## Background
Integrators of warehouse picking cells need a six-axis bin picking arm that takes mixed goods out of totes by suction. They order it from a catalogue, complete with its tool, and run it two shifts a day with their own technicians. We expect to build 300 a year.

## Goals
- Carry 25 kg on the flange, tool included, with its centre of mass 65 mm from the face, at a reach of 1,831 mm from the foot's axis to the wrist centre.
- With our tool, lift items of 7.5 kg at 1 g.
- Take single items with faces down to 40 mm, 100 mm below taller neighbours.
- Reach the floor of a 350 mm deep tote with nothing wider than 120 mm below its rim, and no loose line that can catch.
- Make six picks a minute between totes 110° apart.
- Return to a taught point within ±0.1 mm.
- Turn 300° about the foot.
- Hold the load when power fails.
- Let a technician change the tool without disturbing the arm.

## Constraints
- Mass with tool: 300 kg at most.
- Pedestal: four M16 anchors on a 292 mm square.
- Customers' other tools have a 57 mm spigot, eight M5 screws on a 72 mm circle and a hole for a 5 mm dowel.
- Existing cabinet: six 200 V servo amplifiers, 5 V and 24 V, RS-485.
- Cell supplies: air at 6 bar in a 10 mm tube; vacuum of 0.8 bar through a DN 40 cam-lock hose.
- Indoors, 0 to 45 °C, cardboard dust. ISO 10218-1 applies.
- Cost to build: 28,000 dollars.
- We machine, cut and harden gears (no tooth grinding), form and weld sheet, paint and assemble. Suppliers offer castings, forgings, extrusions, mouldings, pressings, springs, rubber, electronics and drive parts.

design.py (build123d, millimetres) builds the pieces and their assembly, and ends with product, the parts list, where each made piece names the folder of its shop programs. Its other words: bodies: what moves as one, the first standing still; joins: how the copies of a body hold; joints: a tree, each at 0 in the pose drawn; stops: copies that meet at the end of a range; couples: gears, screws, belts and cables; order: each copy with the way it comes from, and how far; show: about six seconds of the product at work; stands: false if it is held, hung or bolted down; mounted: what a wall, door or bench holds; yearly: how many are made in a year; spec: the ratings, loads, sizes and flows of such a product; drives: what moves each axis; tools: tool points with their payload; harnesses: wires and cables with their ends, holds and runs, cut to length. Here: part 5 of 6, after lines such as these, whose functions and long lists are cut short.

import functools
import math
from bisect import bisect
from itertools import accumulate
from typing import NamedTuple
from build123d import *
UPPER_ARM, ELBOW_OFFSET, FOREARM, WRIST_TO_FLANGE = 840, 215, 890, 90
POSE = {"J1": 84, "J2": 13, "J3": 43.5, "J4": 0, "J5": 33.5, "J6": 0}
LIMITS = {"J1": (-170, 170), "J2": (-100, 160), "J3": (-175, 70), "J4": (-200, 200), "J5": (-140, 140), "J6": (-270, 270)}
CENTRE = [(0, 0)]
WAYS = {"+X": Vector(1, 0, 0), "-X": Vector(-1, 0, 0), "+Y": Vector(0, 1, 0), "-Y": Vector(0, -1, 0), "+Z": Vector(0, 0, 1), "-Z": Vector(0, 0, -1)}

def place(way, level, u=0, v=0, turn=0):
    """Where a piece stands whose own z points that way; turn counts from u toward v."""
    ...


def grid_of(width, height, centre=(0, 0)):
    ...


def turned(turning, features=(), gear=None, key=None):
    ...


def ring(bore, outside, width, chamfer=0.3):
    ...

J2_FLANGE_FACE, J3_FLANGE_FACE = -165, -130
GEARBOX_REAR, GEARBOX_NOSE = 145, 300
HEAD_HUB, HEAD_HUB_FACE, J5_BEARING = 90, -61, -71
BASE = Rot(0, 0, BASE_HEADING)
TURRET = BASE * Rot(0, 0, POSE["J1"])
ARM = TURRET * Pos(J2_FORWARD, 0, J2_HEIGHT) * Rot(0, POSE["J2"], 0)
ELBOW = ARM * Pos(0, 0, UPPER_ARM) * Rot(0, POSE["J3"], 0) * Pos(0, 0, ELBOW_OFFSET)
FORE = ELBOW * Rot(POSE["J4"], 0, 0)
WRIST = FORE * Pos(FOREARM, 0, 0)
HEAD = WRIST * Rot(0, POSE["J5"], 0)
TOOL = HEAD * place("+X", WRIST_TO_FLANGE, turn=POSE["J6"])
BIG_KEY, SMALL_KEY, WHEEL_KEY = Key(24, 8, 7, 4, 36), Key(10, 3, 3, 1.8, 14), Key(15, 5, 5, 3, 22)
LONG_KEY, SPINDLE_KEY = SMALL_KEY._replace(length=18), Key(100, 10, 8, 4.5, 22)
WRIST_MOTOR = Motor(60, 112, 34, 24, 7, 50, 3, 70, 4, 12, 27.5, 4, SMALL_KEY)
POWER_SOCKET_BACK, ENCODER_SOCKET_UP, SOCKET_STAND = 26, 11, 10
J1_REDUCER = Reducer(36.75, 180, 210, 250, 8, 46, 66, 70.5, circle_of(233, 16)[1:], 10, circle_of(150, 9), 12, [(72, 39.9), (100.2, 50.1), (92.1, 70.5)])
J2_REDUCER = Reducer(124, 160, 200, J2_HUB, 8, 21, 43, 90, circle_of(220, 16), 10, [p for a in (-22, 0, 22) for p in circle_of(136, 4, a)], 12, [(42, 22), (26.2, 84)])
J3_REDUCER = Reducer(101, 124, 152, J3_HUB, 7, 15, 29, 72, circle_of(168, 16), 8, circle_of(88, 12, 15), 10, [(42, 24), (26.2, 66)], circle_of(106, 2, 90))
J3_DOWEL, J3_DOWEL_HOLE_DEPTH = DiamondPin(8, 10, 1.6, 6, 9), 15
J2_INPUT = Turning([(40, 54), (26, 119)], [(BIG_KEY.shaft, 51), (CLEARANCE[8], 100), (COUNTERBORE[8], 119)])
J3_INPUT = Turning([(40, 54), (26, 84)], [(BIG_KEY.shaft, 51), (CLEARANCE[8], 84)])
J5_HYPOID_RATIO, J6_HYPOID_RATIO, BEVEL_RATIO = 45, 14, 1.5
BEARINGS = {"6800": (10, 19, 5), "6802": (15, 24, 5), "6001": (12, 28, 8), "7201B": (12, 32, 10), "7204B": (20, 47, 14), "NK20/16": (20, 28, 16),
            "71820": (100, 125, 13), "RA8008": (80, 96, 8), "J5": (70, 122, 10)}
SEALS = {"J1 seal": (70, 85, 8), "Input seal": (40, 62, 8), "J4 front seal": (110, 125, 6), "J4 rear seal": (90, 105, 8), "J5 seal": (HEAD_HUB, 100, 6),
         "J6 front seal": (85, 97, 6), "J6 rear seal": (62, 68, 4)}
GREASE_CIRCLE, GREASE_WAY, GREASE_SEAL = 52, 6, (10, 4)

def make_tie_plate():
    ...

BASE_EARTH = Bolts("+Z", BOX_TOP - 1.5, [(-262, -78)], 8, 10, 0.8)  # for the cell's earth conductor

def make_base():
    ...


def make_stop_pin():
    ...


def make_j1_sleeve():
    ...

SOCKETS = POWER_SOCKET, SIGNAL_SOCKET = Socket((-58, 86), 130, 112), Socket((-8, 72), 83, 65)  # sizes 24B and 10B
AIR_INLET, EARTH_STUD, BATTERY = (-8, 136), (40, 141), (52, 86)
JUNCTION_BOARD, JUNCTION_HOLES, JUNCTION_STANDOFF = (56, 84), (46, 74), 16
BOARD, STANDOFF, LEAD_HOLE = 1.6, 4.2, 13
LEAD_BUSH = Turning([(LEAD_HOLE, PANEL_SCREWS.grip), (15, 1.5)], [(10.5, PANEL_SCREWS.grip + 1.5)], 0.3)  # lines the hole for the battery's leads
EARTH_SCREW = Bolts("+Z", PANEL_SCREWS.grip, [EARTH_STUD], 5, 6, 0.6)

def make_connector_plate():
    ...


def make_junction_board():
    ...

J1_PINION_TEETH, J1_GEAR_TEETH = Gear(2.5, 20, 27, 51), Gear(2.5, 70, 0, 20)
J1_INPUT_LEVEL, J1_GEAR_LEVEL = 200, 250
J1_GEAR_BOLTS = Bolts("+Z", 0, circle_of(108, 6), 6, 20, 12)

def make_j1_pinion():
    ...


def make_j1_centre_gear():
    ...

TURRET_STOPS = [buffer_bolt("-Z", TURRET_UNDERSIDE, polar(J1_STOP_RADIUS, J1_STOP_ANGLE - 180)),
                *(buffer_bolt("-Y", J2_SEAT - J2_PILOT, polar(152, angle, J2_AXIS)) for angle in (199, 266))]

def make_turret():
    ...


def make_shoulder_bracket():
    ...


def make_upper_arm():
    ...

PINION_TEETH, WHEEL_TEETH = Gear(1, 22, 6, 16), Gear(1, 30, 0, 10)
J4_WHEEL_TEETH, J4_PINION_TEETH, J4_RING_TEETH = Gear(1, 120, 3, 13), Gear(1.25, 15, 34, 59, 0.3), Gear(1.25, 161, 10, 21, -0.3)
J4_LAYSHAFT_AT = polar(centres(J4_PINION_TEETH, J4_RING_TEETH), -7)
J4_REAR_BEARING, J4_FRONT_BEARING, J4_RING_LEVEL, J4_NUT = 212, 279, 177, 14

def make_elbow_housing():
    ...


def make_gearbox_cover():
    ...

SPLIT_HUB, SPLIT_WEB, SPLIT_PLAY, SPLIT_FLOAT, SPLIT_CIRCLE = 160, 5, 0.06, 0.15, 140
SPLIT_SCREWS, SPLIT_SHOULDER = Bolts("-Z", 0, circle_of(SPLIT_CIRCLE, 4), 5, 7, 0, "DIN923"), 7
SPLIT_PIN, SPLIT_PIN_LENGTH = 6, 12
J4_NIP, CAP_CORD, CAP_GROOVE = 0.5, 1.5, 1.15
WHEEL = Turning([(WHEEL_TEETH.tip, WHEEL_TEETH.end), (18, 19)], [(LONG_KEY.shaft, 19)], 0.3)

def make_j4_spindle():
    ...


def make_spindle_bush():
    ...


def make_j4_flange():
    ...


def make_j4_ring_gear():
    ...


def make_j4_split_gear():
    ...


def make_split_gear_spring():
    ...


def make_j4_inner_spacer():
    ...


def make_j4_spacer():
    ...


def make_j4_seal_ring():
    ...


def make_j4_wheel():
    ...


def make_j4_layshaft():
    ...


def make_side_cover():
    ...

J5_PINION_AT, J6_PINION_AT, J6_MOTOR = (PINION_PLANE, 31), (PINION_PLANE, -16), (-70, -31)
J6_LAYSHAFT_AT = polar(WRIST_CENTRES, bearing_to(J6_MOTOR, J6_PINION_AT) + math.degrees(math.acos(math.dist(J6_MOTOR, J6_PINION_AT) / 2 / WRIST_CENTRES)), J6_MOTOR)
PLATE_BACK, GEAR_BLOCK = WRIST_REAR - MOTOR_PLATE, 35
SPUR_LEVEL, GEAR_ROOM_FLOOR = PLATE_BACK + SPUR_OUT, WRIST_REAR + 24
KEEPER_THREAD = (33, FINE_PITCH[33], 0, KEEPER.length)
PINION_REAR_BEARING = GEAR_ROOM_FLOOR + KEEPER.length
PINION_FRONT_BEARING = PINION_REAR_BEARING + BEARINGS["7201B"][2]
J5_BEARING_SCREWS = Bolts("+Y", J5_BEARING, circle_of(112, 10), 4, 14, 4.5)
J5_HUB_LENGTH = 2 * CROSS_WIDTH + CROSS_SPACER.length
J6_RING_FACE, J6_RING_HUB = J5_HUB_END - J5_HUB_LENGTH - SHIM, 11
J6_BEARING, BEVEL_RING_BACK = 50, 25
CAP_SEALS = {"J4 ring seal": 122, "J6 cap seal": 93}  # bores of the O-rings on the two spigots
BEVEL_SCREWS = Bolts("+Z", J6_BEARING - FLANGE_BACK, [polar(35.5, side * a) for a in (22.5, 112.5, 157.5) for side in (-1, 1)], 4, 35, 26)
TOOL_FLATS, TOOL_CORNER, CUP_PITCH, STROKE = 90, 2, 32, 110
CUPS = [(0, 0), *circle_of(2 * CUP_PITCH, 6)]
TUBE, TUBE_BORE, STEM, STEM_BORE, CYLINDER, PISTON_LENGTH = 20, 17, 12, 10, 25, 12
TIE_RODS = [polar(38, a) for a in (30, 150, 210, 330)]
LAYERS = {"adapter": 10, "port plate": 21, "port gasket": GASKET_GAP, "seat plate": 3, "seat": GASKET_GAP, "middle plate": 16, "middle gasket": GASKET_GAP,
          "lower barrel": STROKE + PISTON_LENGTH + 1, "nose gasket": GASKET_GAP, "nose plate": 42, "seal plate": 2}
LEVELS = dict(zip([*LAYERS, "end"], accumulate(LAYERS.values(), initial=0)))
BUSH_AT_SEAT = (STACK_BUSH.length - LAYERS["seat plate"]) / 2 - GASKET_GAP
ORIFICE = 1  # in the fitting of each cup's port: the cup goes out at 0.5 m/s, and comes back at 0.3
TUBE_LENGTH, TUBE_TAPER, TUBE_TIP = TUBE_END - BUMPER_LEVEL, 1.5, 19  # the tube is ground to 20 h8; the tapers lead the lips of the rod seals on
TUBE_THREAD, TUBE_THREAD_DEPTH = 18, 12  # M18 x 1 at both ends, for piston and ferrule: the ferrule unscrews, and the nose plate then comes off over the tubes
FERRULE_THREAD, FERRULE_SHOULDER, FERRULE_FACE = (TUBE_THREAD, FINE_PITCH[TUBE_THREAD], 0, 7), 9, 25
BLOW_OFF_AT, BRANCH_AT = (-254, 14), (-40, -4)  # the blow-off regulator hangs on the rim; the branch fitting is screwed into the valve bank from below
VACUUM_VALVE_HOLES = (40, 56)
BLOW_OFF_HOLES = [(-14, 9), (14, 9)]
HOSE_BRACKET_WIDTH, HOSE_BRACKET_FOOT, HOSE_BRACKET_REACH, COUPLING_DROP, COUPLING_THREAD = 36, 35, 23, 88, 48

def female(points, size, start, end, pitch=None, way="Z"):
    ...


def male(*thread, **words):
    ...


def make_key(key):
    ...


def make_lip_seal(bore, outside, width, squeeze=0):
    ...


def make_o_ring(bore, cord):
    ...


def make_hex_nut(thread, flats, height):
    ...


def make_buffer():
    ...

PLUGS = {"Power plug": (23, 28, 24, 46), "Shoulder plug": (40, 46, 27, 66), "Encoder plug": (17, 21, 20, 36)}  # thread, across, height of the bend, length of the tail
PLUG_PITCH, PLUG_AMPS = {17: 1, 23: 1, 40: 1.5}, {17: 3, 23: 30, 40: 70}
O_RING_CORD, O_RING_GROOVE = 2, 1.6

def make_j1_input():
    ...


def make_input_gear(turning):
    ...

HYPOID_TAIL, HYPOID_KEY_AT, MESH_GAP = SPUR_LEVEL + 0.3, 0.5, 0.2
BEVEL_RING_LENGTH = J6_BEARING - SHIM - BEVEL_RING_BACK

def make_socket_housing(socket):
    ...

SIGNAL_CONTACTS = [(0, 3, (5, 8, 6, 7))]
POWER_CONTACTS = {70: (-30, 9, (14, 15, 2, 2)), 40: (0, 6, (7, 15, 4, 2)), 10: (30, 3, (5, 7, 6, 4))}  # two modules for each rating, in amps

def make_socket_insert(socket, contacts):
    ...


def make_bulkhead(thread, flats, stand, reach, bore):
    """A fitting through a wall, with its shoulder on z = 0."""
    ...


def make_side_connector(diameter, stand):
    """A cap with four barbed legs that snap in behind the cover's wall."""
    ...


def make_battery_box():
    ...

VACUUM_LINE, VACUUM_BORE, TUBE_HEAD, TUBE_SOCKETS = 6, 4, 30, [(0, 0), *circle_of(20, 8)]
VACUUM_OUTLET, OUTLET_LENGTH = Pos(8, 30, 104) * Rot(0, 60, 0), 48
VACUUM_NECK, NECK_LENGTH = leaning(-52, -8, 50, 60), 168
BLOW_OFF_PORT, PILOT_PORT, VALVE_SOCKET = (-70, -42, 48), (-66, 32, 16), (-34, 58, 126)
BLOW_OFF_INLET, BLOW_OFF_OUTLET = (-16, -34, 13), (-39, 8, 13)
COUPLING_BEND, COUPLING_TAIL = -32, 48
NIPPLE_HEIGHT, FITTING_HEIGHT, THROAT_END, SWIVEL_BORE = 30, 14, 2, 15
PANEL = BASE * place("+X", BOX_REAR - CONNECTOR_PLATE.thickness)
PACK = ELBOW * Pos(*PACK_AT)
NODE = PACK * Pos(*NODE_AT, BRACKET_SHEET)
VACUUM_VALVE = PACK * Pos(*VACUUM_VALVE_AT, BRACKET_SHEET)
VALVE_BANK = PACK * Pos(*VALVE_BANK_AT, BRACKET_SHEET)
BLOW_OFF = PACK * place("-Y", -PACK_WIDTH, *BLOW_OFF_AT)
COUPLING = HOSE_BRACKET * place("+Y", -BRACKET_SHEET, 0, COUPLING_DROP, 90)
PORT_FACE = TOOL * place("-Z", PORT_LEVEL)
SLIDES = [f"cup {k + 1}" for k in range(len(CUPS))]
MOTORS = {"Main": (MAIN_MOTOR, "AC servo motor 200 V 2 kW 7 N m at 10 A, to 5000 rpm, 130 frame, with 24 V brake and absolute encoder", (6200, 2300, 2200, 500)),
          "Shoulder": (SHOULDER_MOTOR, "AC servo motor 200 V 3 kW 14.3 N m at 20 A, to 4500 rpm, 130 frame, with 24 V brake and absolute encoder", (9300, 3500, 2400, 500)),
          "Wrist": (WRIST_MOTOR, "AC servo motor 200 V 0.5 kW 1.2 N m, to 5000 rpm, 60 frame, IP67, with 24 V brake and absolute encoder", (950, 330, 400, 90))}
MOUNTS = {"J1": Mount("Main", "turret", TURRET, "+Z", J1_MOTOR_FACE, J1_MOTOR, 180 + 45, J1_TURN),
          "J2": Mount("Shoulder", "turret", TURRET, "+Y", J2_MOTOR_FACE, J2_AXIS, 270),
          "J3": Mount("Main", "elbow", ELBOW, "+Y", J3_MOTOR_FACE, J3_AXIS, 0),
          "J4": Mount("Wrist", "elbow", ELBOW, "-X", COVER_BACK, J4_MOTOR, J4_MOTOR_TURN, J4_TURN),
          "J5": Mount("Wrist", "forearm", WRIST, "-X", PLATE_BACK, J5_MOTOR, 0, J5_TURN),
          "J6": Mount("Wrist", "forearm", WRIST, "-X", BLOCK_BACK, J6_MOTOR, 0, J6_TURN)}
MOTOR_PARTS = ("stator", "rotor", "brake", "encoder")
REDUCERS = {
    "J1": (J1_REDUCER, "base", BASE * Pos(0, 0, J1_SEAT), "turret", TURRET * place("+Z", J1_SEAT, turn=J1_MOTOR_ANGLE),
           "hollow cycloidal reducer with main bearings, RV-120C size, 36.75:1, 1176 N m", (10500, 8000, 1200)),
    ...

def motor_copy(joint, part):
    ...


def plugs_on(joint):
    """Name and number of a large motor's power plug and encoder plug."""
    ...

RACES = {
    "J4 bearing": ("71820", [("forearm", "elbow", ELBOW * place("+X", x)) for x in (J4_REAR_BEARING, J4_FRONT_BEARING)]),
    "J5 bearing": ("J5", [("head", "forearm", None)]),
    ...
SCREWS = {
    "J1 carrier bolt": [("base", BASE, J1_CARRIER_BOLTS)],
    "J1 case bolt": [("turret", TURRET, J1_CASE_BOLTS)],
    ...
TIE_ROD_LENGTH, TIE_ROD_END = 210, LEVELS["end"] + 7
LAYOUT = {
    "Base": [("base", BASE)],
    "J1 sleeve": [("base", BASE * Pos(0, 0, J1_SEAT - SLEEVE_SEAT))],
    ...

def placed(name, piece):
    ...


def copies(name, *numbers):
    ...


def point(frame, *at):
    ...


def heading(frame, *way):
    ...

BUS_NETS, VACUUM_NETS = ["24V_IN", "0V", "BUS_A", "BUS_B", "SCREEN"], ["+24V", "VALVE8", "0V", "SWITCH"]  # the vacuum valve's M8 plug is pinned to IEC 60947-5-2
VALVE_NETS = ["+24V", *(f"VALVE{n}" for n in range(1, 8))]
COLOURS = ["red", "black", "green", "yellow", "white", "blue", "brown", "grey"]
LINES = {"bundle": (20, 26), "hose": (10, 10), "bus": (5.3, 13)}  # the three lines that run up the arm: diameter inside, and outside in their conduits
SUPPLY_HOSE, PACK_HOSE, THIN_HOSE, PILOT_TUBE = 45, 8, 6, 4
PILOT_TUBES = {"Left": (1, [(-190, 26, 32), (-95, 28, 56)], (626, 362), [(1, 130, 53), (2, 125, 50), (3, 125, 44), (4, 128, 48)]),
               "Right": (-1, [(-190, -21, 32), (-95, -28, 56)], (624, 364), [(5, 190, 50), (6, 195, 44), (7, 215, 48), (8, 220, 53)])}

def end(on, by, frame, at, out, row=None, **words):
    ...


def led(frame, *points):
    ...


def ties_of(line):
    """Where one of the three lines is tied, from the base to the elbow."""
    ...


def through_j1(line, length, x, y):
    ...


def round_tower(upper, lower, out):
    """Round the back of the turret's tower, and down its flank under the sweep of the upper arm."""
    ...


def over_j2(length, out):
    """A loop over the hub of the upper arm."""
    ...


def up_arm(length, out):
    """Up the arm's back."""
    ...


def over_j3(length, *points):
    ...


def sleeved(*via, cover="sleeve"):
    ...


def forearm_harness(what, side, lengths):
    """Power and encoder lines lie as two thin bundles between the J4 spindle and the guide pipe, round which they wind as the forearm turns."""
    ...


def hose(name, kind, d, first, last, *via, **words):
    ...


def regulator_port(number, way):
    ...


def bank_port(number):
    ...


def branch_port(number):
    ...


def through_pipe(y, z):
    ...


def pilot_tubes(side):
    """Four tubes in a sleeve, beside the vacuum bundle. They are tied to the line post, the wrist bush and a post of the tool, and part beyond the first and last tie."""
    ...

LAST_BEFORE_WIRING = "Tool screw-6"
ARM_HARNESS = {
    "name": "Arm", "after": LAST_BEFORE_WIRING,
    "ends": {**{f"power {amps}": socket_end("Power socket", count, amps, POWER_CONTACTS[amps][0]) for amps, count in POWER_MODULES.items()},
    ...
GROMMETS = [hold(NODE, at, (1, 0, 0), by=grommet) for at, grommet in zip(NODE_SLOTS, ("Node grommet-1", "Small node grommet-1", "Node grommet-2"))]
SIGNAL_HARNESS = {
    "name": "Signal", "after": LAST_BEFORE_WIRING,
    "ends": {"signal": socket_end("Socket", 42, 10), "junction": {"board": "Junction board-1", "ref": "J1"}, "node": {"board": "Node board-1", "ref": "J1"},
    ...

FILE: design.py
def lead(name, board, ref, unit, nets, amps, *via, cover="sleeve", **words):
    return {"name": name, "after": board if "Junction" in board else LAST_BEFORE_WIRING, "ends": {"board": {"board": board, "ref": ref}, "unit": unit}, **words,
            "runs": [sleeved("board", *via, "unit", cover=cover)], "wires": [[net, f"board.{n + 1}", f"unit.{n + 1}", f"AWG24 {COLOURS[n]}", amps] for n, net in enumerate(nets)]}


HARNESSES = [
    ARM_HARNESS,
    forearm_harness("power", -1, (95, 170, 448, 160, 104)),
    forearm_harness("encoder", 1, (160, 180, 444, 145, 94)),
    SIGNAL_HARNESS,
    lead("Battery", "Junction board-1", "J3", end("Battery box-1", "lead", PANEL, (*BATTERY, 0), "+Z", "+X", pitch=2), ["CELLS", "GND"], 0.01,
         105, *led(PANEL * Pos(*BATTERY), (0, -44, 38), (0, -52, 20), (0, -30, 9))),
    lead("Cup valves", "Node board-1", "J2", end("Valve bank-1", "JST PHD 2x4", VALVE_BANK, (-74, 0, 34), "+Z", "+Y"), VALVE_NETS, 0.3,
         40, "grommet", 175, *led(ELBOW, (-58, 50, -24), (-58, -25, -14)), holds={"grommet": GROMMETS[0]}),
    lead("Vacuum valve", "Node board-1", "J3", end("Vacuum valve-1", "M8 4", VACUUM_VALVE, VALVE_SOCKET, "+Y"), VACUUM_NETS, 0.2,
         41, "grommet", 305, *led(ELBOW, (-46, 96, 0), (-52, 92, 62), (-98, 88, 96), (-160, 88, 80)), cover="grey sleeve", holds={"grommet": GROMMETS[1]}),
    hose("Air supply", "blue PU hose", LINES["hose"][0], end("Air bulkhead-1", "fitting", PANEL, (*AIR_INLET, 22), "+Z"), regulator_port(1, "-X"),
         235, *through_j1("hose", 610, 6, -14), *round_tower(195, 222, 25), *over_j2(540, 22), *up_arm(625, 22), "arm head",
         *over_j3(720, (-138, -248, 792), (-32, -244, 806), (141, -232, 792)),
         660, *led(ELBOW, (305, 120, -200), (190, 215, -245), (30, 200, -150)), holds=ties_of("hose")),
    hose("Valve air", "grey PU hose", PACK_HOSE, regulator_port(1, "+X"), bank_port(2), 365, *led(ELBOW, (-4, 165, 88), (-16, 128, 50), (-18, 108, -30), (-14, 30, -53))),
    hose("Return feed", "blue PU hose", PACK_HOSE, bank_port(1), regulator_port(2, "-X"), 410, *led(ELBOW, (-20, 30, -55), (14, 85, -78), (-5, 150, -125), (-90, 187, -105))),
    hose("Return air", "grey PU hose", PACK_HOSE, regulator_port(2, "+X"), bank_port(0), 375, *led(ELBOW, (-96, 168, 90), (-50, 134, 52), (-36, 118, -15), (-38, 80, -52), (-42, 30, -53))),
    *(pilot_tubes(side) for side in PILOT_TUBES),
    hose("Blow-off feed", "white PU hose", PACK_HOSE, branch_port(0), end("Blow-off regulator-1", "fitting", BLOW_OFF, BLOW_OFF_INLET, "-Y"),
         385, *led(PACK, (-256, -238, -146), (-290, -226, -192), (-322, -238, -172), (-292, -258, -105))),
    hose("Blow-off air", "grey PU hose", THIN_HOSE, end("Blow-off regulator-1", "fitting", BLOW_OFF, BLOW_OFF_OUTLET, "-X"), end("Vacuum valve-1", "fitting", VACUUM_VALVE, BLOW_OFF_PORT, "-X"),
         176, *led(PACK, (-342, -268, 0), (-385, -258, 0), (-392, -244, 38))),
    hose("Pilot air", "white PU hose", THIN_HOSE, branch_port(1), end("Vacuum valve-1", "fitting", VACUUM_VALVE, PILOT_PORT, "-X"),
         260, *led(PACK, (-310, -200, -85), (-370, -168, -60), (-392, -162, -10))),
    # The arch over the pack holds the slack, which is drawn through the pipe as the wrist bends
    {"name": "Tool vacuum", "after": "Adapter bolt-1",
     "ends": {"in": end("Vacuum valve-1", "fitting", VACUUM_VALVE * VACUUM_OUTLET, (0, 0, OUTLET_LENGTH), "+Z"), "out": end("Swivel spigot-1", "fitting", PORT_FACE, (0, 0, NIPPLE_HEIGHT), "+Z")},
     "runs": [sleeved("in", 1140, *led(ELBOW, (-62, 3, 72), (-10, 4, 90), (40, 3, 64), (78, 2, 22)), *through_pipe(0, 0), *led(WRIST, (-180, 0, 22), (-85, 0, 42)), *led(HEAD, (10, 0, 0)), "out", cover="white sleeve")],
     "cables": [{"kind": "white PU hose 6x4", "d": VACUUM_LINE, "from": "in", "to": "out"} for _ in TUBE_SOCKETS]},
    hose("Vacuum supply", "white corrugated PU hose", SUPPLY_HOSE, end("Vacuum valve-1", "fitting", VACUUM_VALVE * VACUUM_NECK, (0, 0, NECK_LENGTH), "+Z"),
         end("Supply coupling-1", "fitting", COUPLING, (COUPLING_TAIL, 0, COUPLING_BEND), "+X"),
         1290, *led(ELBOW, *((x, -28, z) for x, z in ((-334, -319), (-308, -548), (-178, -702), (20, -715), (168, -589), (248, -430))))),
]


# ================================================================ pieces
YELLOW, CHARCOAL, BLACK, RED = "#ecd01c paint", "#2f3033 paint", "#17171a plastic", "#c8322d plastic"
CAST_ALUMINIUM, ALUMINIUM, GEAR_STEEL, SHEET_STEEL = "aluminium A356", "aluminium 6061-T6", "case-hardening steel 16MnCr5", "structural steel S355"
MADE = {
    ("cast iron", CHARCOAL): ["Base"],
    ("ductile iron", YELLOW): ["Turret"],
    (CAST_ALUMINIUM, YELLOW): ["Upper arm", "Elbow housing", "Forearm"],
    (CAST_ALUMINIUM, CHARCOAL): ["Wrist case", "Wrist head"],
    (ALUMINIUM, "black anodised"): ["Gearbox cover", "J4 seal ring", "J6 cap", "Nose plate"],
    (ALUMINIUM, YELLOW): ["Motor plate"],
    (ALUMINIUM, CHARCOAL): ["Wrist cover"],
    (ALUMINIUM, "aluminium"): ["Gear block", "Tool adapter", "Port plate", "Middle plate", "Cup ferrule"],
    ("aluminium 6063-T6", "aluminium"): ["Guide pipe"],
    ("aluminium 6063-T6", "black anodised"): ["Lower barrel"],
    ("aluminium 5052-H32", YELLOW): ["Forearm cover"],
    ("aluminium 5052-H32", "#ececea paint"): ["Shroud band", "Node lid"],
    ("aluminium 5052-H32", "aluminium"): ["Seat plate", "Shroud"],
    ("aluminium 5052-H32", "black anodised"): ["Seal plate"],
    (GEAR_STEEL, "steel"): ["J1 pinion", "J1 centre gear", "J4 ring gear", "J4 split gear", "J4 wheel", "J4 layshaft", "Wrist pinion", "Wrist wheel"],
    ("alloy steel 42CrMo4", "steel"): ["J4 spindle", "J5 hub", "J6 layshaft", "Tool flange", "Stop pin"],
    ("steel C45", "steel"): ["J1 sleeve", "Layshaft spacer", "Layshaft sleeve", "Cross spacer", "J4 spacer", "J4 inner spacer", "Gear spacer", "Bearing keeper"],
    ("spring steel", "steel"): ["Split gear spring"],
    ("steel C45", YELLOW): ["J4 flange"],
    (SHEET_STEEL, CHARCOAL): ["Connector plate", "Tie plate", "Shoulder bracket", "Loop plate", "Hose bracket", "Pack bracket"],
    ("stainless steel 304", "stainless steel"): ["J5 ring shim", "Bevel ring shim", "Pinion shim", "Vacuum stem"],
    ("stainless steel 303", "stainless steel"): ["Stack bush", "Tie post"],
    ("acetal (POM)", BLACK): ["Spindle bush", "Pipe bush", "Wrist bush", "Pipe collar"],
    (SHEET_STEEL, "zinc steel"): ["Line post"],
    ("stainless steel 304", "blackened steel"): ["Vacuum tube"],
    ("brass C360", "brass"): ["Piston", "Stem plug"],
    ("rubber NBR", "black rubber"): ["Valve seat", "Port gasket", "Barrel gasket"],
    ("ABS", BLACK): ["Side cover"],
    ("ABS", "#c9cacb plastic"): ["Node box"],
    ("FR4", "green plastic"): ["Junction board", "Node board"],
}


def bought(name, grams, finish="steel", material="steel", threads=()):
    return {"bought": name, "grams": grams, "finish": finish, "material": material, **({"threads": list(threads)} if threads else {})}


def screw_piece(bolts):
    size = f"{'' if bolts.standard == 'TAPPING' else 'M'}{bolts.size}x{bolts.length}"
    if bolts.standard == "captive":
        return bought(f"socket screw with captive hardened washer and locking patch {size}", bolts.size**3 // 25, threads=male(CENTRE, bolts.size, 0, -bolts.length))
    return {"bought": f"{bolts.standard} {size}"}


def motor_pieces(kind):
    motor, name, grams = MOTORS[kind]
    sockets = ((motor.length - POWER_SOCKET_BACK, motor.socket), (motor.length + ENCODER_SOCKET_UP, PLUGS["Encoder plug"][0]))
    threads = [[], female(CENTRE, motor.end_screw, -motor.shaft_end, 2.75 * motor.end_screw - motor.shaft_end), [], []]
    if motor is not WRIST_MOTOR:
        threads[2:] = [male([(0, z)], size, motor.frame / 2, motor.frame / 2 + SOCKET_STAND, PLUG_PITCH[size], "X") for z, size in sockets]
    looks = [("#1d1d20 paint", "steel"), ("steel", "steel"), ("#1d1d20 paint", "steel"), (BLACK if motor is WRIST_MOTOR else RED, "PBT-GF30")]
    return {f"{kind} {part}": bought(name, g, *look, t) for part, g, look, t in zip(MOTOR_PARTS, grams, looks, threads)}


def reducer_pieces(joint):
    reducer, *_, name, (carrier, case, gear) = REDUCERS[joint]
    return {f"{joint} carrier": bought(name, carrier, "blackened steel", threads=female(reducer.carrier_holes, reducer.carrier_screw, 0, 24)),
            f"{joint} case": bought(name, case, "blackened steel"),
            f"{joint} input": bought(name, gear, threads=female(J1_GEAR_BOLTS.points, 6, 50, 38) if joint == "J1" else ()),
            f"{joint} case seal": {"bought": f"ORING {reducer.body - 3.5}x{O_RING_CORD}"}}

def bought_race(size, side, **words):
    if size not in LARGE_BEARINGS:
        return {"bought": f"BEARING {size}"}
    name, inner_grams, outer_grams = LARGE_BEARINGS[size]
    return bought(name, inner_grams if side == "inner" else outer_grams, **words)


J5_HYPOID, J6_HYPOID = (f"hypoid reducer gear set {ratio}:1, lapped pair" for ratio in (J5_HYPOID_RATIO, J6_HYPOID_RATIO))
BEVEL_SET, HEAVY_SOCKET = "spiral bevel reducer gear set 42:28, module 2, lapped pair", "heavy-duty bulkhead connector, size 10B, 42 crimp contacts 250 V 10 A"
MODULAR_SOCKET = "heavy-duty modular bulkhead connector, size 24B, crimp contacts 250 V: 4 of 70 A, 8 of 40 A, 24 of 10 A"
SWIVEL = "vacuum swivel distributor M20x1.5 for nine 6 mm tubes, with strainer"
LARGE_BEARINGS = {"71820": ("thin-section angular-contact ball bearing 71820, 100x125x13", 140, 160), "J5": ("crossed roller bearing with mounting holes 70x122x10, made to order", 220, 300),
                  "RA8008": ("crossed roller bearing RA8008, 80x96x8", 50, 60), "7201B": ("angular-contact ball bearing 7201B, 12x32x10, matched back to back", 10, 26),
                  "7204B": ("angular-contact ball bearing 7204B, 20x47x14, matched back to back", 32, 78)}
MADE_THREADS = {"Wrist case": female([J5_PINION_AT, J6_PINION_AT], KEEPER_THREAD[0], GEAR_ROOM_FLOOR, PINION_REAR_BEARING + 2, way="X"),
                "Bearing keeper": male(CENTRE, KEEPER_THREAD[0], *KEEPER_THREAD[2:]),
                "Vacuum tube": female(CENTRE, TUBE_THREAD, TUBE_LENGTH, TUBE_LENGTH - TUBE_THREAD_DEPTH) + female(CENTRE, TUBE_THREAD, 0, TUBE_THREAD_DEPTH),
                **dict.fromkeys(("Cup ferrule", "Piston"), male(CENTRE, TUBE_THREAD, *FERRULE_THREAD[2:])),
                "Port plate": female(TIE_RODS, 5, LAYERS["port plate"] - BUSH_AT_SEAT, LAYERS["port plate"] - 13)}
PINION_THREADS = male(CENTRE, 12, SPUR_LEVEL + WHEEL.length - HYPOID_TAIL, PINION_REAR_BEARING + 1 - HYPOID_TAIL, 1) + female(CENTRE, 4, 0, 10)
PIECES = {
    **{name: {"folder": name.lower().replace(" ", "_"), "material": material, "finish": finish, **({"threads": MADE_THREADS[name]} if name in MADE_THREADS else {})}
       for (material, finish), names in MADE.items() for name in names},
    **{name: screw_piece(rows[0][2]) for name, rows in SCREWS.items()},
    **{name: piece for kind in MOTORS for name, piece in motor_pieces(kind).items()},
    **{name: piece for joint in REDUCERS for name, piece in reducer_pieces(joint).items()},
    **{f"{name} {side}": bought_race(size, side) for name, (size, _) in RACES.items() for side in ("inner", "outer")},
    **{name: bought(f"rotary lip seal {d}x{outside}x{width} FKM", round(d * width / 16), "black rubber", "rubber FKM") for name, (d, outside, width) in SEALS.items()},
    **{name: bought(f"angled M{size} motor plug, contacts of {PLUG_AMPS[size]} A", round(size**2 / 5), "nickel", "zinc", female(CENTRE, size, -8, 0, PLUG_PITCH[size]))
       for name, (size, *_) in PLUGS.items()},
    **{name: {"bought": f"ORING {bore}x{CAP_CORD}"} for name, bore in CAP_SEALS.items()},
    "Grease seal": {"bought": f"ORING {GREASE_SEAL[0]}x{GREASE_SEAL[1]}"},
    "J5 bearing outer": bought_race("J5", "outer", threads=female(J5_BEARING_SCREWS.points, 4, 0, BEARINGS["J5"][2])),
    "J5 hypoid pinion": bought(J5_HYPOID, 360, threads=PINION_THREADS),
    "J6 hypoid pinion": bought(J6_HYPOID, 360, threads=PINION_THREADS),
    "J5 hypoid ring": bought(J5_HYPOID, 490),
    "J6 hypoid ring": bought(J6_HYPOID, 330),
    "Bevel pinion": bought(BEVEL_SET, 350, threads=female(CENTRE, 8, -J5_HUB_LENGTH - J6_RING_HUB, 20 - J5_HUB_LENGTH - J6_RING_HUB)),
    "Bevel ring": bought(BEVEL_SET, 500, threads=female(BEVEL_SCREWS.points, 4, BEVEL_RING_LENGTH, BEVEL_RING_LENGTH - 12)),
    "Needle bearing": bought("needle roller bearing NK 20/16, 20x28x16", 27),
    "Cross shim": bought("shim washer DIN 988 20x28x0.5, graded", 1.2),
    "Wheel key": bought("parallel key DIN 6885 A 5x5x22", 4),
    "Spindle key": bought("parallel key DIN 6885 A 10x8x22", 12),
    "Long key": bought("parallel key DIN 6885 A 3x3x18", 1.2),
    "Small key": bought("parallel key DIN 6885 A 3x3x14", 0.9),
    "Spindle nut": bought("slotted lock nut M100x2, slim, with locking screws, made to order", 330, threads=female(CENTRE, 100, 0, J4_NUT, 2)),
    "Pinion nut": bought("slotted lock nut KM1 M12x1", 6, threads=female(CENTRE, 12, 0, 4, 1)),
    "Split gear screw": bought(f"shoulder screw DIN 923 M5x{SPLIT_WEB}, with locking patch", 4, threads=male(CENTRE, SPLIT_SCREWS.size, 0, -SPLIT_SCREWS.length)),
    "Split gear pin": {"bought": f"ISO2338 {SPLIT_PIN}x{SPLIT_PIN_LENGTH}"},
    "Dowel": {"bought": "ISO2338 5x16"},
    "Wrist dowel": {"bought": "ISO2338 5x24"},
    "J3 dowel": bought(f"diamond locating pin DIN 6321 C {J3_DOWEL.head}x{J3_DOWEL.height}, hardened and ground, g6 head, n6 shank", 4.4),
    "Standoff": {"bought": f"STANDOFF M3x{JUNCTION_STANDOFF}"},
    "Tie rod": {"bought": f"ROD M5x{TIE_ROD_LENGTH}"},
    "Tie rod nut": bought("self-locking nut DIN 985 M5", 1.4, threads=female(CENTRE, 5, 0, 5)),
    "Piston ring": {"bought": "ORING 22.3x1.5"},
    "Buffer": bought("stop buffer 32x30, urethane on a steel core with a 22 spigot", 100, "black rubber"),
    "Power socket housing": bought(MODULAR_SOCKET, 160, "grey paint", "aluminium A380"),
    "Power socket insert": bought(MODULAR_SOCKET, 220, "#b9b9b0 plastic", "PC V0"),
    "Socket housing": bought(HEAVY_SOCKET, 110, "grey paint", "aluminium A380"),
    "Socket insert": bought(HEAVY_SOCKET, 70, "#b9b9b0 plastic", "PC V0"),
    "Air bulkhead": bought("push-in bulkhead union for 10 mm tube, M20x1", 45, "nickel", "brass", male(CENTRE, 20, 0, -22, 1)),
    "Bulkhead nut": bought("bulkhead nut M20x1", 9, "nickel", "brass", female(CENTRE, 20, 0, 5, 1)),
    "Earth lock washer": bought("serrated lock washer DIN 6798 A 5.3", 0.3, "zinc steel"),
    "Base lock washer": bought("serrated lock washer DIN 6798 A 8.4", 0.8, "zinc steel"),
    "Node grommet": bought("slit slide-in cable grommet for a 9 mm slot, cables of 5 to 6 mm", 1.5, "black rubber", "rubber NBR"),
    "Small node grommet": bought("slit slide-in cable grommet for a 9 mm slot, cables of 3.5 to 4.5 mm", 1.5, "black rubber", "rubber NBR"),
    "Lead bush": bought("push-in cable bush (grommet) for a 13 mm hole", 0.4, BLACK, "PA6"),
    "Battery box": bought("battery box with four C cells, 6 V, with leads", 340, BLACK, "ABS"),
    "Side socket": bought("snap-in blanking cover for a spare M23 socket", 12, BLACK, "PA6"),
    "Side cap": bought("snap-in protective cap 22 mm", 6, RED, "LDPE"),
    "Vacuum valve": bought("air-piloted vacuum valve, open without current, with filter, blow-off and sensor, 24 V 4 W", 1900, "#e4e4e2 paint", "aluminium", female(grid_of(*VACUUM_VALVE_HOLES), 5, 0, 11)),
    "Blow-off regulator": bought("miniature air pressure regulator, 0.2 to 2 bar", 130, "#dcdcda paint", "aluminium", female(BLOW_OFF_HOLES, 5, 0, 11)),
    "Branch fitting": bought("push-in branch fitting M10 with two swivel elbows and check valves", 95, "nickel", "brass", male(CENTRE, 10, 0, 8)),
    "Supply coupling": bought("bulkhead elbow M48x1.5 for 38 mm hose, with a DN 40 cam-lock spigot", 140, "#e4e4e2 plastic", "PP-GF30", male(CENTRE, COUPLING_THREAD, 0, 16, 1.5)),
    "Coupling nut": bought("bulkhead nut M48x1.5", 16, "aluminium", "aluminium", female(CENTRE, COUPLING_THREAD, 0, 7, 1.5)),
    "Valve bank": bought("bank of seven 3/2 solenoid valves, 24 V 1 W each, and a through port as its eighth station", 1100, "#46586a plastic", "aluminium",
                         female(grid_of(120, 20), 5, 0, 11) + female([BRANCH_AT], 10, 0, 11)),
    "Regulator": bought("relieving air pressure regulator with gauge, 0.5 to 8 bar", 290, "#dcdcda paint", "aluminium", female([(-14, 0), (14, 0)], 5, 0, 11)),
    "Swivel body": bought(SWIVEL, 25, "nickel", "brass", male(CENTRE, 20, 0, -9)),
    "Swivel spigot": bought(SWIVEL, 28, "nickel", "brass"),
    "Air fitting": bought("push-in fitting M5 for 4 mm tube", 3, "nickel", "brass", male(CENTRE, 5, 0, -4)),
    "Throttle fitting": bought(f"push-in fitting M5 for 4 mm tube, with a fixed orifice of {ORIFICE} mm", 3, "nickel", "brass", male(CENTRE, 5, 0, -4)),
    "Guide band": {**bought("split piston guide ring 25x22x4, filled PTFE", 0.9, "#8a6a48 plastic", "PTFE"), "flexible": True},
    "Guide bush": bought("self-lubricating polymer plain bearing 20x23x30", 4.4, "#4a4a4c plastic", "PA6-GF30"),
    "Bumper": bought("urethane bumper ring for a 20 mm rod, 23x2, 90 Shore A", 0.3, "black rubber", "urethane rubber"),
    "Rod seal": bought("pneumatic rod seal 20x26x4 NBR", 1, "black rubber", "rubber NBR"),
    "Stem seal": bought("pneumatic rod seal 12x18x4 NBR", 0.6, "black rubber", "rubber NBR"),
    "Bellows cup": bought("bellows suction cup 30 mm with two folds, silicone", 5, "black rubber", "silicone"),
}


# ================================================================ joins
def pairs(name, mates, how="press"):
    return [[copy, mate, how] for copy, mate in zip(copies(name), mates)]


# Flat joints and through threads of the greased rooms have anaerobic sealant, pistons and ferrules thread sealant, and the joints' bolts, keepers and pinion nuts thread locker; not drawn
JOINS = [
    *pairs("J1 sleeve", ["Base-1"]),
    *pairs("Stop pin", ["Base-1"]),
    *pairs("Standoff", ["Connector plate-1"] * 4),  # self-clinching, drawn without the knurled head
    *pairs("J1 seal", ["Turret-1"]),  # lip seals and dowels are drawn to their nominal size, without the oversize that they come with
    *pairs("Input seal", ["Turret-1", "Elbow housing-1"]),
    *pairs("J4 front seal", ["J4 seal ring-1"]),
    *pairs("J4 rear seal", ["Gearbox cover-1"]),
    *pairs("J5 seal", ["Wrist case-1"]),
    *pairs("J6 front seal", ["J6 cap-1"]),
    *pairs("J6 rear seal", ["Wrist head-1"]),
    *pairs("J4 bearing inner", ["J4 spindle-1"] * 2),
    *pairs("J6 bearing inner", ["Tool flange-1"]),
    *pairs("J6 bearing outer", ["Wrist head-1"]),
    *pairs("Pinion bearing inner", ["J5 hypoid pinion-1", "J6 hypoid pinion-1"] * 2),
    *pairs("J6 hypoid ring", ["Bevel pinion-1"]),
    *pairs("Needle bearing", ["Wrist case-1"] * 2),
    *pairs("J4 pinion bearing inner", ["J4 layshaft-1"], "glue"),
    *pairs("J4 pinion bearing outer", ["Elbow housing-1"]),
    *pairs("J4 wheel bearing inner", ["J4 layshaft-1"]),
    *pairs("J4 wheel bearing outer", ["Gearbox cover-1"]),
    *pairs("Layshaft bearing inner", ["J6 layshaft-1"] * 2),
    *pairs("Layshaft bearing outer", ["Gear block-1", "Motor plate-1"]),
    *pairs("Cross bearing inner", ["Bevel pinion-1"] * 2),
    *pairs("Cross bearing outer", ["J5 hub-1"] * 2),
    *pairs("Dowel", ["Elbow housing-1"] * 2 + ["Gear block-1"] * 2 + ["Tool flange-1"]),
    *pairs("Wrist dowel", ["Wrist case-1"] * 2),
    *pairs("J3 dowel", ["Elbow housing-1"] * 2),
    *pairs("Split gear pin", ["J4 split gear-1"] * 4),
    *pairs("Lead bush", ["Connector plate-1"]),  # drawn without its ribs
    *pairs("Node grommet", ["Node box-1"] * 2),
    *pairs("Small node grommet", ["Node box-1"]),
    *pairs("Side socket", ["Side cover-1"], "snap"),
    *pairs("Side cap", ["Side cover-1"], "snap"),
    *pairs("Bellows cup", copies("Cup ferrule")),
    *pairs("Guide pipe", ["Forearm-1"], "glue"),
    *pairs("Pipe collar", ["Forearm-1"]),
    *pairs("Pipe bush", ["Guide pipe-1", "Tool flange-1"], "snap"),
    *pairs("Wrist bush", ["Guide pipe-1"], "snap"),
    *pairs("Spindle bush", ["J4 spindle-1"], "snap"),
    *pairs("Vacuum stem", ["Middle plate-1"] * len(CUPS), "glue"),
    *pairs("Stem plug", copies("Vacuum stem"), "glue"),
    *pairs("Valve seat", copies("Cup ferrule"), "glue"),
    *pairs("Stem seal", copies("Piston"), "snap"),
    *pairs("Guide band", copies("Piston"), "snap"),
    *pairs("Guide bush", ["Nose plate-1"] * len(CUPS)),  # drawn as it is when pressed in
    *pairs("Bumper", copies("Vacuum tube")),
    *pairs("Tie post", ["Port plate-1"] * 2),
]


# ================================================================ joints, gearing and drives
def hinge(name, on, moves, frame, way="+Z"):
    joint = {"name": name, "type": "hinge", "on": on, "moves": moves, "at": point(frame, 0, 0, 0), "axis": heading(frame, *WAYS[way])}
    return {**joint, "range": [limit - POSE[name] for limit in LIMITS[name]]} if name in LIMITS else joint


def shaft(name, on, frame, way, level, centre=(0, 0)):
    return hinge(name, on, name, frame * place("+" + way[-1], level, *centre))


def spur(follows, drive, between, follower, driver):
    return {"follows": follows, "drive": drive, "ratio": -driver.teeth / follower.teeth, "between": between}


def unit(follows, drive, between, ratio):
    return {"follows": follows, "drive": drive, "ratio": ratio, "between": between, "unit": True}


JOINTS = [
    hinge("J1", "base", "turret", BASE * Pos(0, 0, J1_INPUT_LEVEL)),
    hinge("J2", "turret", "upper arm", ARM * Pos(0, J2_FLANGE_FACE, 0), "+Y"),
    hinge("J3", "upper arm", "elbow", ARM * Pos(0, J3_FLANGE_FACE, UPPER_ARM), "+Y"),
    hinge("J4", "elbow", "forearm", ELBOW * Pos(J4_FRONT_BEARING, 0, 0), "+X"),
    hinge("J5", "forearm", "head", WRIST * Pos(0, J5_BEARING, 0), "+Y"),
    hinge("J6", "head", "flange", HEAD * Pos(J6_BEARING, 0, 0), "+X"),
    *(shaft(f"{j} rotor", m.body, m.frame, m.way, m.face, m.centre) for j, m in MOUNTS.items()),
    shaft("J1 gear", "turret", TURRET, "Z", J1_INPUT_LEVEL),
    shaft("J4 layshaft", "elbow", ELBOW, "X", GEARBOX_REAR, J4_LAYSHAFT_AT),
    shaft("J5 pinion", "forearm", WRIST, "X", PINION_FRONT_BEARING, J5_PINION_AT),
    shaft("J6 pinion", "forearm", WRIST, "X", PINION_FRONT_BEARING, J6_PINION_AT),
    shaft("J6 layshaft", "forearm", WRIST, "X", PLATE_BACK, J6_LAYSHAFT_AT),
    shaft("cross shaft", "head", HEAD, "Y", J5_BEARING),
    {**hinge("hose swivel", "flange", "hose swivel", PORT_FACE), "slack": True},  # it turns freely, so that J4 and J6 don't twist the vacuum hose
    *({"name": slide, "type": "slide", "on": "flange", "moves": slide, "at": point(TOOL, *cup, LEVELS["lower barrel"]), "axis": heading(TOOL, 0, 0, 1), "range": [0, STROKE]}
      for slide, cup in zip(SLIDES, CUPS)),
]
# The hypoid and bevel pairs are bought as lapped sets and run in the wrist's own bearings, with a shim behind each of the six gears; drawn as cones
COUPLES = [
    unit("J1 gear", "J1", ["J1 input-1", "J1 carrier-1"], J1_REDUCER.ratio),
    spur("J1 rotor", "J1 gear", ["J1 pinion-1", "J1 centre gear-1"], J1_PINION_TEETH, J1_GEAR_TEETH),
    unit("J2 rotor", "J2", ["J2 input-1", "J2 case-1"], -J2_REDUCER.ratio),
    unit("J3 rotor", "J3", ["J3 input-1", "J3 carrier-1"], J3_REDUCER.ratio),
    spur("J4 layshaft", "J4", ["J4 layshaft-1", "J4 ring gear-1"], J4_PINION_TEETH, J4_RING_TEETH),
    spur("J4 rotor", "J4 layshaft", ["Wrist pinion-1", "J4 wheel-1"], PINION_TEETH, J4_WHEEL_TEETH),
    unit("J5 pinion", "J5", ["J5 hypoid pinion-1", "J5 hypoid ring-1"], J5_HYPOID_RATIO),
    spur("J5 rotor", "J5 pinion", ["Wrist pinion-2", "Wrist wheel-1"], PINION_TEETH, WHEEL_TEETH),
    unit("cross shaft", "J6", ["Bevel pinion-1", "Bevel ring-1"], BEVEL_RATIO),
    unit("J6 pinion", "cross shaft", ["J6 hypoid pinion-1", "J6 hypoid ring-1"], -J6_HYPOID_RATIO),  # it also turns with J5, which the controller takes out
    spur("J6 layshaft", "J6 pinion", ["Wrist pinion-4", "Wrist wheel-2"], PINION_TEETH, WHEEL_TEETH),
    spur("J6 rotor", "J6 layshaft", ["Wrist pinion-3", "Wrist wheel-3"], PINION_TEETH, WHEEL_TEETH),
]


# Rated and peak N m and degrees a second at the joint: the motor's torque times the ratio, less the gearing's losses, within the reducer's rating
RATINGS = {"J1": (760, 2200, 210), "J2": (1500, 3700, 210), "J3": (600, 1500, 265), "J4": (63, 180, 420), "J5": (55, 160, 420), "J6": (35, 100, 720)}
EXTEND_BAR, RETURN_BAR = 3, 2
EXTEND_FORCE, RETURN_FORCE = (math.pi / 4 * (CYLINDER**2 - rod**2) * bar / 10 for rod, bar in ((STEM, EXTEND_BAR), (TUBE, RETURN_BAR)))
# With this tool of 4.5 kg, the item on the extended cups may weigh ITEM_PAYLOAD; the seven lips hold 310 N
ARM_PAYLOAD, LOAD_CENTRE, ITEM_PAYLOAD = 25, 65, 7.5
DRIVES = [
    *({"joint": j, "by": [motor_copy(j, "stator"), motor_copy(j, "rotor")], "rated": rated, "peak": peak, "speed": speed, "brake": True, **({"with": "J5"} if j == "J6" else {})}
      for j, (rated, peak, speed) in RATINGS.items()),
    *({"joint": slide, "by": ["Lower barrel-1", piston], "rated": round(RETURN_FORCE), "peak": round(EXTEND_FORCE - RETURN_FORCE), "speed": 500}
      for slide, piston in zip(SLIDES, copies("Piston"))),
]


# ================================================================ order of assembly
def put(what, frame=None, way="+Z", travel=60):
    names = what if isinstance(what, list) else [what] if what not in LAYOUT else copies(what)
    return {"put": names, "from": heading(frame, *WAYS[way]), "travel": travel} if frame else {"put": names}


def lead_in(names, frame, *moves):
    """Copies that come in round a corner; the moves count outward from their place."""
    return {"put": names, "path": [[travel * v for v in heading(frame, *WAYS[way])] for way, travel in moves]}


def drive_in(name, row=0):
    """The step at which one pattern of screws goes in."""
    _, frame, bolts = SCREWS[name][row]
    first = sum(len(b.points) for *_, b in SCREWS[name][:row])
    return put(copies(name)[first:first + len(bolts.points)], frame, bolts.way, bolts.length + 12)


def along(name, number=1, way="+Z", travel=60):
    """A copy that comes in along one of its own axes."""
    return put(copies(name, number), LAYOUT[name][number - 1][1], way, travel)


def race(name, number, frame, way, travel=60):
    return put([f"{name} inner-{number}", f"{name} outer-{number}"], frame, way, travel)


def aside(name, steps, frame, way, travel):
    return [{"group": name, "steps": steps}, put([f"@{name}"], frame, way, travel)]


def fit_motor(joint, gear, screw, bolts):
    mount = MOUNTS[joint]
    steps = [put([motor_copy(joint, part) for part in MOTOR_PARTS]), along(*gear), drive_in(*screw)]
    plugs = [along(*plug, travel=10) for plug in plugs_on(joint)]
    return [*aside(f"{joint} motor", steps + plugs, mount.frame, mount.way, 140), drive_in(*bolts)]


def fit_buffer(number):
    on_arm = number - len(TURRET_STOPS)
    return [along("Buffer", number, travel=20), drive_in("Arm buffer bolt", on_arm - 1) if on_arm > 0 else drive_in("Buffer bolt", number - 1)]


def fit_tie_plate(number, row, cover=None):
    """A second plate may lie on it, under longer screws."""
    return [along("Tie plate", number, travel=20), *([along(cover, travel=20), drive_in("Long tie screw", row)] if cover else [drive_in("Tie plate screw", row)])]


def fit_pinion(joint, n):
    steps = [put(f"{joint} hypoid pinion"), race("Pinion bearing", n, WRIST, "-X"), race("Pinion bearing", n + 2, WRIST, "-X"), put(f"Pinion nut-{n}", WRIST, "-X"), along("Long key", n, "+X")]
    return [put(f"Needle bearing-{n}", WRIST, "-X", 160), put(f"Pinion shim-{n}", WRIST, "-X", 80), *aside(f"{joint} pinion", steps, WRIST, "-X", 200),
            put(f"Bearing keeper-{n}", WRIST, "-X"), put(f"Wrist wheel-{n}", WRIST, "-X"), drive_in("Gear screw", n + 3)]


def plugs(*rows):
    return [drive_in("Grease plug", row) for row in rows]


def fit_bushes(joint, travel):
    return put(copies("Stack bush")[4 * joint:4 * joint + 4], TOOL, travel=travel)


def fit_piston(n):
    steps = [put(f"Piston-{n}"), *(put(f"{name}-{n}", TOOL, "-Z", 20) for name in ("Guide band", "Piston ring", "Stem seal")), put(f"Vacuum tube-{n}", TOOL, travel=20), put(f"Bumper-{n}", TOOL, travel=170)]
    return aside(SLIDES[n - 1], steps, TOOL, "+Z", 190)


PANEL_STEPS = [
    put("Connector plate"), put("Standoff", PANEL, "-Z"), put(["Power socket housing-1", "Power socket insert-1"], PANEL, "-Z"), put(["Socket housing-1", "Socket insert-1"], PANEL, "-Z"),
    drive_in("Socket screw"), put("Air bulkhead", PANEL, "-Z"), put("Bulkhead nut", PANEL), put("Lead bush", PANEL), put("Battery box", PANEL, "-Z"),
    drive_in("Battery screw"), put("Junction board", PANEL), drive_in("Junction screw"), put("Earth lock washer", PANEL), drive_in("Earth screw"),
]
J1_REDUCER_STEPS = [put(["J1 carrier-1", "J1 case-1", "J1 input-1"]), put("J1 case seal", TURRET), put("J1 centre gear", TURRET), drive_in("J1 gear bolt")]
TURRET_STEPS = [
    put("Turret"), *plugs(0, 1, 2), put("J1 seal", TURRET, "-Z", 80), put("Input seal-1", TURRET, "+Y"), *aside("J1 reducer", J1_REDUCER_STEPS, TURRET, "-Z", 80), drive_in("J1 case bolt"),
    *fit_buffer(1), *fit_buffer(2), *fit_buffer(3), *fit_tie_plate(2, 1), *fit_tie_plate(6, 3), put("Shoulder bracket", TURRET, "-Y"), drive_in("Tie plate screw", 4),
]
ARM_STEPS = [
    put("Upper arm"), put("Grease seal", ARM, "+Y", 80),
    *aside("J2 reducer", [put(["J2 carrier-1", "J2 case-1"]), put("J2 case seal", ARM, "-Y")], ARM, "+Y", 80), drive_in("J2 case bolt"),
    *aside("J3 reducer", [put(["J3 carrier-1", "J3 case-1"]), put("J3 case seal", ARM, "-Y")], ARM, "+Y", 80), drive_in("J3 case bolt"),
    *fit_buffer(4), *fit_buffer(5), *fit_tie_plate(3, 2), *fit_tie_plate(4, 0, "Loop plate"), *plugs(3, 4),
]
HEAD_STEPS = [
    put("Wrist head"), *plugs(9), put("J6 rear seal", HEAD, "+X", 70),
    *aside("flange", [put("Tool flange"), put("Dowel-5", TOOL), race("J6 bearing", 1, TOOL, "-Z"), put("Bevel ring shim", TOOL, "-Z"), put("Bevel ring", TOOL, "-Z"),
                      drive_in("Bevel screw"), put("Pipe bush-2", TOOL, "-Z")], HEAD, "+X", 90),
    *aside("J6 cap", [put("J6 cap"), put("J6 cap seal", HEAD, "-X"), put("J6 front seal", HEAD, "+X")], HEAD, "+X", 50), drive_in("J6 cap screw"),
]
J5_HUB_STEPS = [
    put("J5 hub"), race("Cross bearing", 1, HEAD, "+Y"), put("Cross spacer", HEAD, "-Y"), race("Cross bearing", 2, HEAD, "-Y"),
    *aside("cross shaft", [put("Bevel pinion"), put("Cross shim-1", HEAD, "-Y")], HEAD, "+Y", 70),
]
MOTOR_PLATE_STEPS = [
    put("Motor plate"), drive_in("Small grease plug"),
    *aside("J6 layshaft", [put("J6 layshaft"), along("Long key", 3, "+X"), put("Wrist wheel-3", WRIST, "-X"), put("Layshaft spacer-1", WRIST, "-X"),
                           race("Layshaft bearing", 1, WRIST, "-X"), race("Layshaft bearing", 2, WRIST, "+X")], WRIST, "-X", 60),
    put("Layshaft spacer-2", WRIST, "+X"), along("Small key", 1, "+X", 20), put("Wrist pinion-4", WRIST, "+X"), drive_in("Gear screw", 3),
    *aside("gear block", [put("Gear block"), put(copies("Dowel", 3, 4), WRIST, "+X")], WRIST, "-X", 60), drive_in("Gear block screw"),
    *fit_motor("J5", ("Wrist pinion", 2), ("Gear screw", 1), ("Wrist motor screw", 1)),
    *fit_motor("J6", ("Wrist pinion", 3), ("Gear screw", 2), ("Wrist motor screw", 2)),
]
WRIST_STEPS = [
    put("Wrist case"), put("J5 seal", WRIST, "-Y", 80), race("J5 bearing", 1, WRIST, "-Y", 80), drive_in("J5 bearing screw"),
    *aside("J5 hub", J5_HUB_STEPS, WRIST, "+Y", 60), *aside("head", HEAD_STEPS, WRIST, "+Y", 60), put("J5 ring shim", WRIST, "-Y"), put("J5 hypoid ring", WRIST, "-Y"), drive_in("J5 hub bolt"),
    put("Cross shim-2", WRIST, "-Y"), put("J6 hypoid ring", WRIST, "-Y"), drive_in("Cross shaft screw"),
    *fit_pinion("J5", 1), *fit_pinion("J6", 2), put("Wrist cover", WRIST, "-Y"), drive_in("Wrist cover screw"),
    *plugs(7, 8, 12), put("Wrist dowel", WRIST, "-X"), *aside("motor plate", MOTOR_PLATE_STEPS, WRIST, "-X", 60), drive_in("Motor plate screw"),
]
# The bearings are pressed on by their inner rings at the bench; the cartridge then slides into the elbow by hand
SPINDLE_STEPS = [
    put("J4 spindle"), race("J4 bearing", 2, ELBOW, "-X", 180), put("J4 inner spacer", ELBOW, "-X", 170), put("J4 spacer", ELBOW, "-X", 170), race("J4 bearing", 1, ELBOW, "-X", 110),
    put("Gear spacer", ELBOW, "-X", 90), along("Spindle key", 1, "+X"),
]
# The split gear is laid on with its pins behind the free springs, and is turned with a pin spanner until the setting pin goes in
RING_GEAR_STEPS = [
    put("J4 ring gear"), put("Split gear spring", FORE, "-X", 20), *aside("split gear", [put("J4 split gear"), put("Split gear pin", FORE, "+X", 20)], FORE, "-X", 30),
    drive_in("Split gear screw"),
]
FOREARM_STEPS = [
    put("J4 flange", FORE, "+X"), drive_in("Spindle bolt"), *aside("forearm", [put("Forearm"), put("Pipe collar", FORE, "-X")], FORE, "+X", 40), drive_in("Forearm bolt"),
    put("Guide pipe", FORE, "+X", 600), put("Wrist bush", FORE, "+X", 80), *aside("wrist", WRIST_STEPS, FORE, "+X", 220),
    *(lead_in(copies("Wrist bolt")[side::2], FORE, ("+X", 38), (way, 60)) for side, way in enumerate(("-Z", "+Z"))), put("Pipe bush-1", FORE, "-X", 20),
]
PACK_STEPS = [
    put("Pack bracket"), put("Blow-off regulator", PACK, "-Y"), drive_in("Valve screw", 3), put("Line post", PACK), drive_in("Line post screw"),
    put("Vacuum valve", PACK, travel=180), drive_in("Valve screw"), put("Valve bank", PACK), drive_in("Valve screw", 1), put("Branch fitting", PACK, "-Z", 20),
    put("Regulator", PACK, "+Y"), drive_in("Valve screw", 2), put("Node box", PACK), drive_in("Node box screw"), put("Node board", PACK), drive_in("Node board screw"),
]
# The tool is built and leak-tested at the bench; each piston goes in by itself, at the barrel's nose end
TOOL_STEPS = [
    put("Port plate"), put(["Swivel body-1", "Swivel spigot-1"], TOOL, "-Z"), put("Throttle fitting", TOOL, "-Z"), put("Air fitting", TOOL, "-Z"), put("Tie post", TOOL, "-Z"),
    put("Tie rod", TOOL), fit_bushes(0, 210), *(put(layer, TOOL, travel=210) for layer in ("Port gasket-1", "Seat plate", "Port gasket-2")),
    *aside("middle plate", [put("Middle plate"), put("Vacuum stem", TOOL, travel=20), put("Stem plug", TOOL, travel=20)], TOOL, "+Z", 210),
    fit_bushes(1, 190), put("Barrel gasket-1", TOOL, travel=190), put("Lower barrel", TOOL, travel=190),
    *(step for n in range(1, len(CUPS) + 1) for step in fit_piston(n)),
    fit_bushes(2, 70), put("Barrel gasket-2", TOOL, travel=70),
    *aside("nose plate", [put("Nose plate"), put("Guide bush", TOOL), put("Rod seal", TOOL)], TOOL, "+Z", 70), put("Seal plate", TOOL), put("Tie rod nut", TOOL),
    *(step for n in range(1, len(CUPS) + 1) for step in aside(f"ferrule {n}", [put(f"Cup ferrule-{n}"), put(f"Valve seat-{n}", TOOL, "-Z", 10)], TOOL, "+Z", 60)),
    put("Bellows cup", TOOL), *(along(name, n + 1, "+Y") for name in ("Shroud", "Shroud band") for n in range(len(LAYOUT[name]))),
    *(drive_in("Shroud screw", row) for row in range(len(SCREWS["Shroud screw"]))),
]

ORDER = [
    {"group": "waist", "steps": [put("Base"), put("J1 sleeve", BASE, travel=80), put("Stop pin", BASE), *plugs(11), *aside("turret", TURRET_STEPS, BASE, "+Z", 160),
                                 drive_in("J1 carrier bolt"), *fit_tie_plate(1, 0)]},
    put(["@waist"]),
    *aside("upper arm", ARM_STEPS, ARM, "-Y", 80), drive_in("J2 carrier bolt"),
    *fit_motor("J2", ("J2 input", 1), ("J2 draw bolt",), ("Main motor bolt", 1)),
    *fit_motor("J1", ("J1 pinion", 1), ("J1 pinion screw",), ("Main motor bolt", 0)),
    *aside("elbow", [put("Elbow housing"), put("J3 dowel", ELBOW, "-Y")], ELBOW, "+Y", 60), drive_in("J3 carrier bolt"),
    put("Input seal-2", ELBOW, "+Y", 120), *plugs(5), *fit_tie_plate(5, 1, "Hose bracket"),
    *fit_motor("J3", ("J3 input", 1), ("J3 draw bolt",), ("Main motor bolt", 2)),
    *aside("J4 spindle", SPINDLE_STEPS, ELBOW, "+X", 190),
    *aside("J4 seal ring", [put("J4 seal ring"), put("J4 ring seal", ELBOW, "-X")], ELBOW, "+X", 60), drive_in("Seal ring screw"), put("J4 front seal", ELBOW, "+X"),
    race("J4 pinion bearing", 1, ELBOW, "-X", 100), *aside("ring gear", RING_GEAR_STEPS, FORE, "-X", 110), put("Spindle nut", FORE, "-X", 80),
    *aside("J4 layshaft", [put("J4 layshaft"), along("Wheel key", 1, "+X"), put("J4 wheel", ELBOW, "-X"), put("Layshaft sleeve", ELBOW, "-X"),
                           race("J4 wheel bearing", 1, ELBOW, "-X")], ELBOW, "-X", 110),
    put(copies("Dowel", 1, 2), ELBOW, "-X"), put("Gearbox cover", ELBOW, "-X"), drive_in("Gearbox screw"), put("J4 rear seal", ELBOW, "-X"), put("Spindle bush", ELBOW, "-X"), *plugs(6, 10),
    *fit_motor("J4", ("Wrist pinion", 1), ("Gear screw", 0), ("Wrist motor screw", 0)),
    *FOREARM_STEPS,
    *aside("pack", PACK_STEPS, ELBOW, "-X", 160),
    lead_in(copies("Pack bolt", 1), ELBOW, ("-X", 30), ("+Z", 320)), lead_in(copies("Pack bolt", 2, 3, 4), ELBOW, ("-X", 160), ("+Z", 220)),
    lead_in(copies("Pack bolt", 5, 6, 7, 8), ELBOW, ("-X", 20), ("+Z", 220)),
    along("Supply coupling", 1, "-Z"), along("Coupling nut"),
    put("Tool adapter", TOOL), drive_in("Adapter bolt"), *aside("tool", TOOL_STEPS, TOOL, "+Z", 90), *(drive_in("Tool screw", row) for row in range(len(SCREWS["Tool screw"]))),
    *aside("panel", PANEL_STEPS, BASE, "-X", 80), drive_in("Panel screw"), put("Base lock washer", BASE), drive_in("Base earth screw"),
    put("Forearm cover", FORE, "-Z"), drive_in("Forearm cover screw"),
    put("Node grommet", NODE), put("Small node grommet", NODE), put("Node lid", NODE), drive_in("Node box screw", 1),
    put("Side cover", ELBOW, "+Y", 130), drive_in("Side cover screw"), put("Side socket", ELBOW, "+Y"), put("Side cap", ELBOW, "+Y"),
]


def move(seconds, cups, **angles):
    return {"move": {**{j: angle - POSE[j] for j, angle in angles.items()}, **{slide: STROKE * (k < cups) for k, slide in enumerate(SLIDES)}}, "seconds": seconds}


SHOW = [
    move(0.6, 4, **POSE),
    move(0.9, 4, J1=80, J2=0, J3=14, J4=0, J5=76, J6=0),
    move(1.2, 4, J1=30, J2=-6, J3=6, J4=50, J5=60, J6=120),
    move(1.1, 4, J1=-25, J2=14, J3=4, J4=0, J5=72, J6=180),
    move(0.9, 4, J1=-25, J2=28, J3=26, J4=0, J5=36, J6=180),
    move(0.8, 0, J1=-20, J2=10, J3=10, J4=0, J5=70, J6=150),
    move(1.2, 0, J1=80, J2=2, J3=18, J4=0, J5=70, J6=0),
    move(0.8, 0, **POSE),
]

if __name__ == "__main__":
    assembly = Compound(children=[
        *placed("Base", make_base()),  # Base
        *placed("J1 sleeve", make_j1_sleeve()),  # J1 sleeve
        *placed("Stop pin", make_stop_pin()),  # Stop pin
        *placed("Connector plate", make_connector_plate()),  # Connector plate
        *placed("Power socket housing", make_socket_housing(POWER_SOCKET)),  # Power socket housing
        *placed("Power socket insert", make_socket_insert(POWER_SOCKET, POWER_CONTACTS.values())),  # Power socket insert
        *placed("Socket housing", make_socket_housing(SIGNAL_SOCKET)),  # Socket housing
        *placed("Socket insert", make_socket_insert(SIGNAL_SOCKET, SIGNAL_CONTACTS)),  # Socket insert
        *placed("Air bulkhead", make_bulkhead(20, 24, 18, 22, 5.5)),  # Air bulkhead
        *placed("Bulkhead nut", make_hex_nut(20, 24, 5)),  # Bulkhead nut
        *placed("Earth lock washer", turned(ring(5.3, 10, EARTH_SCREW.grip, 0))),  # Earth lock washer
        *placed("Base lock washer", turned(ring(8.4, 15, BASE_EARTH.grip, 0))),  # Base lock washer
        *placed("Battery box", make_battery_box()),  # Battery box
        *placed("Lead bush", turned(LEAD_BUSH)),  # Lead bush
        *placed("Standoff", turned(ring(3, STANDOFF, JUNCTION_STANDOFF, 0))),  # Standoff
        *placed("Junction board", make_junction_board()),  # Junction board
        *placed("Tie plate", make_tie_plate()),  # Tie plate
        *placed("Buffer", make_buffer()),  # Buffer
        *placed("Turret", make_turret()),  # Turret
        *placed("J1 seal", make_lip_seal(*SEALS["J1 seal"])),  # J1 seal
        *placed("J1 input", make_j1_input()),  # J1 input
        *placed("J1 centre gear", make_j1_centre_gear()),  # J1 centre gear
        *placed("J1 pinion", make_j1_pinion()),  # J1 pinion
        *placed("J2 input", make_input_gear(J2_INPUT)),  # J2 input
        *placed("J3 input", make_input_gear(J3_INPUT)),  # J3 input
        *placed("Input seal", make_lip_seal(*SEALS["Input seal"])),  # Input seal
        *placed("Shoulder bracket", make_shoulder_bracket()),  # Shoulder bracket
        *placed("Upper arm", make_upper_arm()),  # Upper arm
        *placed("Grease seal", make_o_ring(*GREASE_SEAL)),  # Grease seal
        *placed("Elbow housing", make_elbow_housing()),  # Elbow housing
        *placed("Gearbox cover", make_gearbox_cover()),  # Gearbox cover
        *placed("Side cover", make_side_cover()),  # Side cover
        *placed("Side socket", make_side_connector(28, 34)),  # Side socket
        *placed("Side cap", make_side_connector(34, 12)),  # Side cap
        *placed("J4 spacer", make_j4_spacer()),  # J4 spacer
        *placed("J4 inner spacer", make_j4_inner_spacer()),  # J4 inner spacer
        *placed("J4 seal ring", make_j4_seal_ring()),  # J4 seal ring
        *placed("J4 ring seal", make_o_ring(CAP_SEALS["J4 ring seal"], CAP_CORD)),  # J4 ring seal
        *placed("J4 front seal", make_lip_seal(*SEALS["J4 front seal"])),  # J4 front seal
        *placed("J4 rear seal", make_lip_seal(*SEALS["J4 rear seal"])),  # J4 rear seal
        *placed("J4 layshaft", make_j4_layshaft()),  # J4 layshaft
        *placed("J4 wheel", make_j4_wheel()),  # J4 wheel
        *placed("Wheel key", make_key(WHEEL_KEY)),  # Wheel key
        *placed("Long key", make_key(LONG_KEY)),  # Long key
        *placed("J4 spindle", make_j4_spindle()),  # J4 spindle
        *placed("Spindle bush", make_spindle_bush()),  # Spindle bush
        *placed("J4 flange", make_j4_flange()),  # J4 flange
        *placed("Spindle key", make_key(SPINDLE_KEY)),  # Spindle key
        *placed("J4 ring gear", make_j4_ring_gear()),  # J4 ring gear
        *placed("J4 split gear", make_j4_split_gear()),  # J4 split gear
        *placed("Split gear spring", make_split_gear_spring()),  # Split gear spring
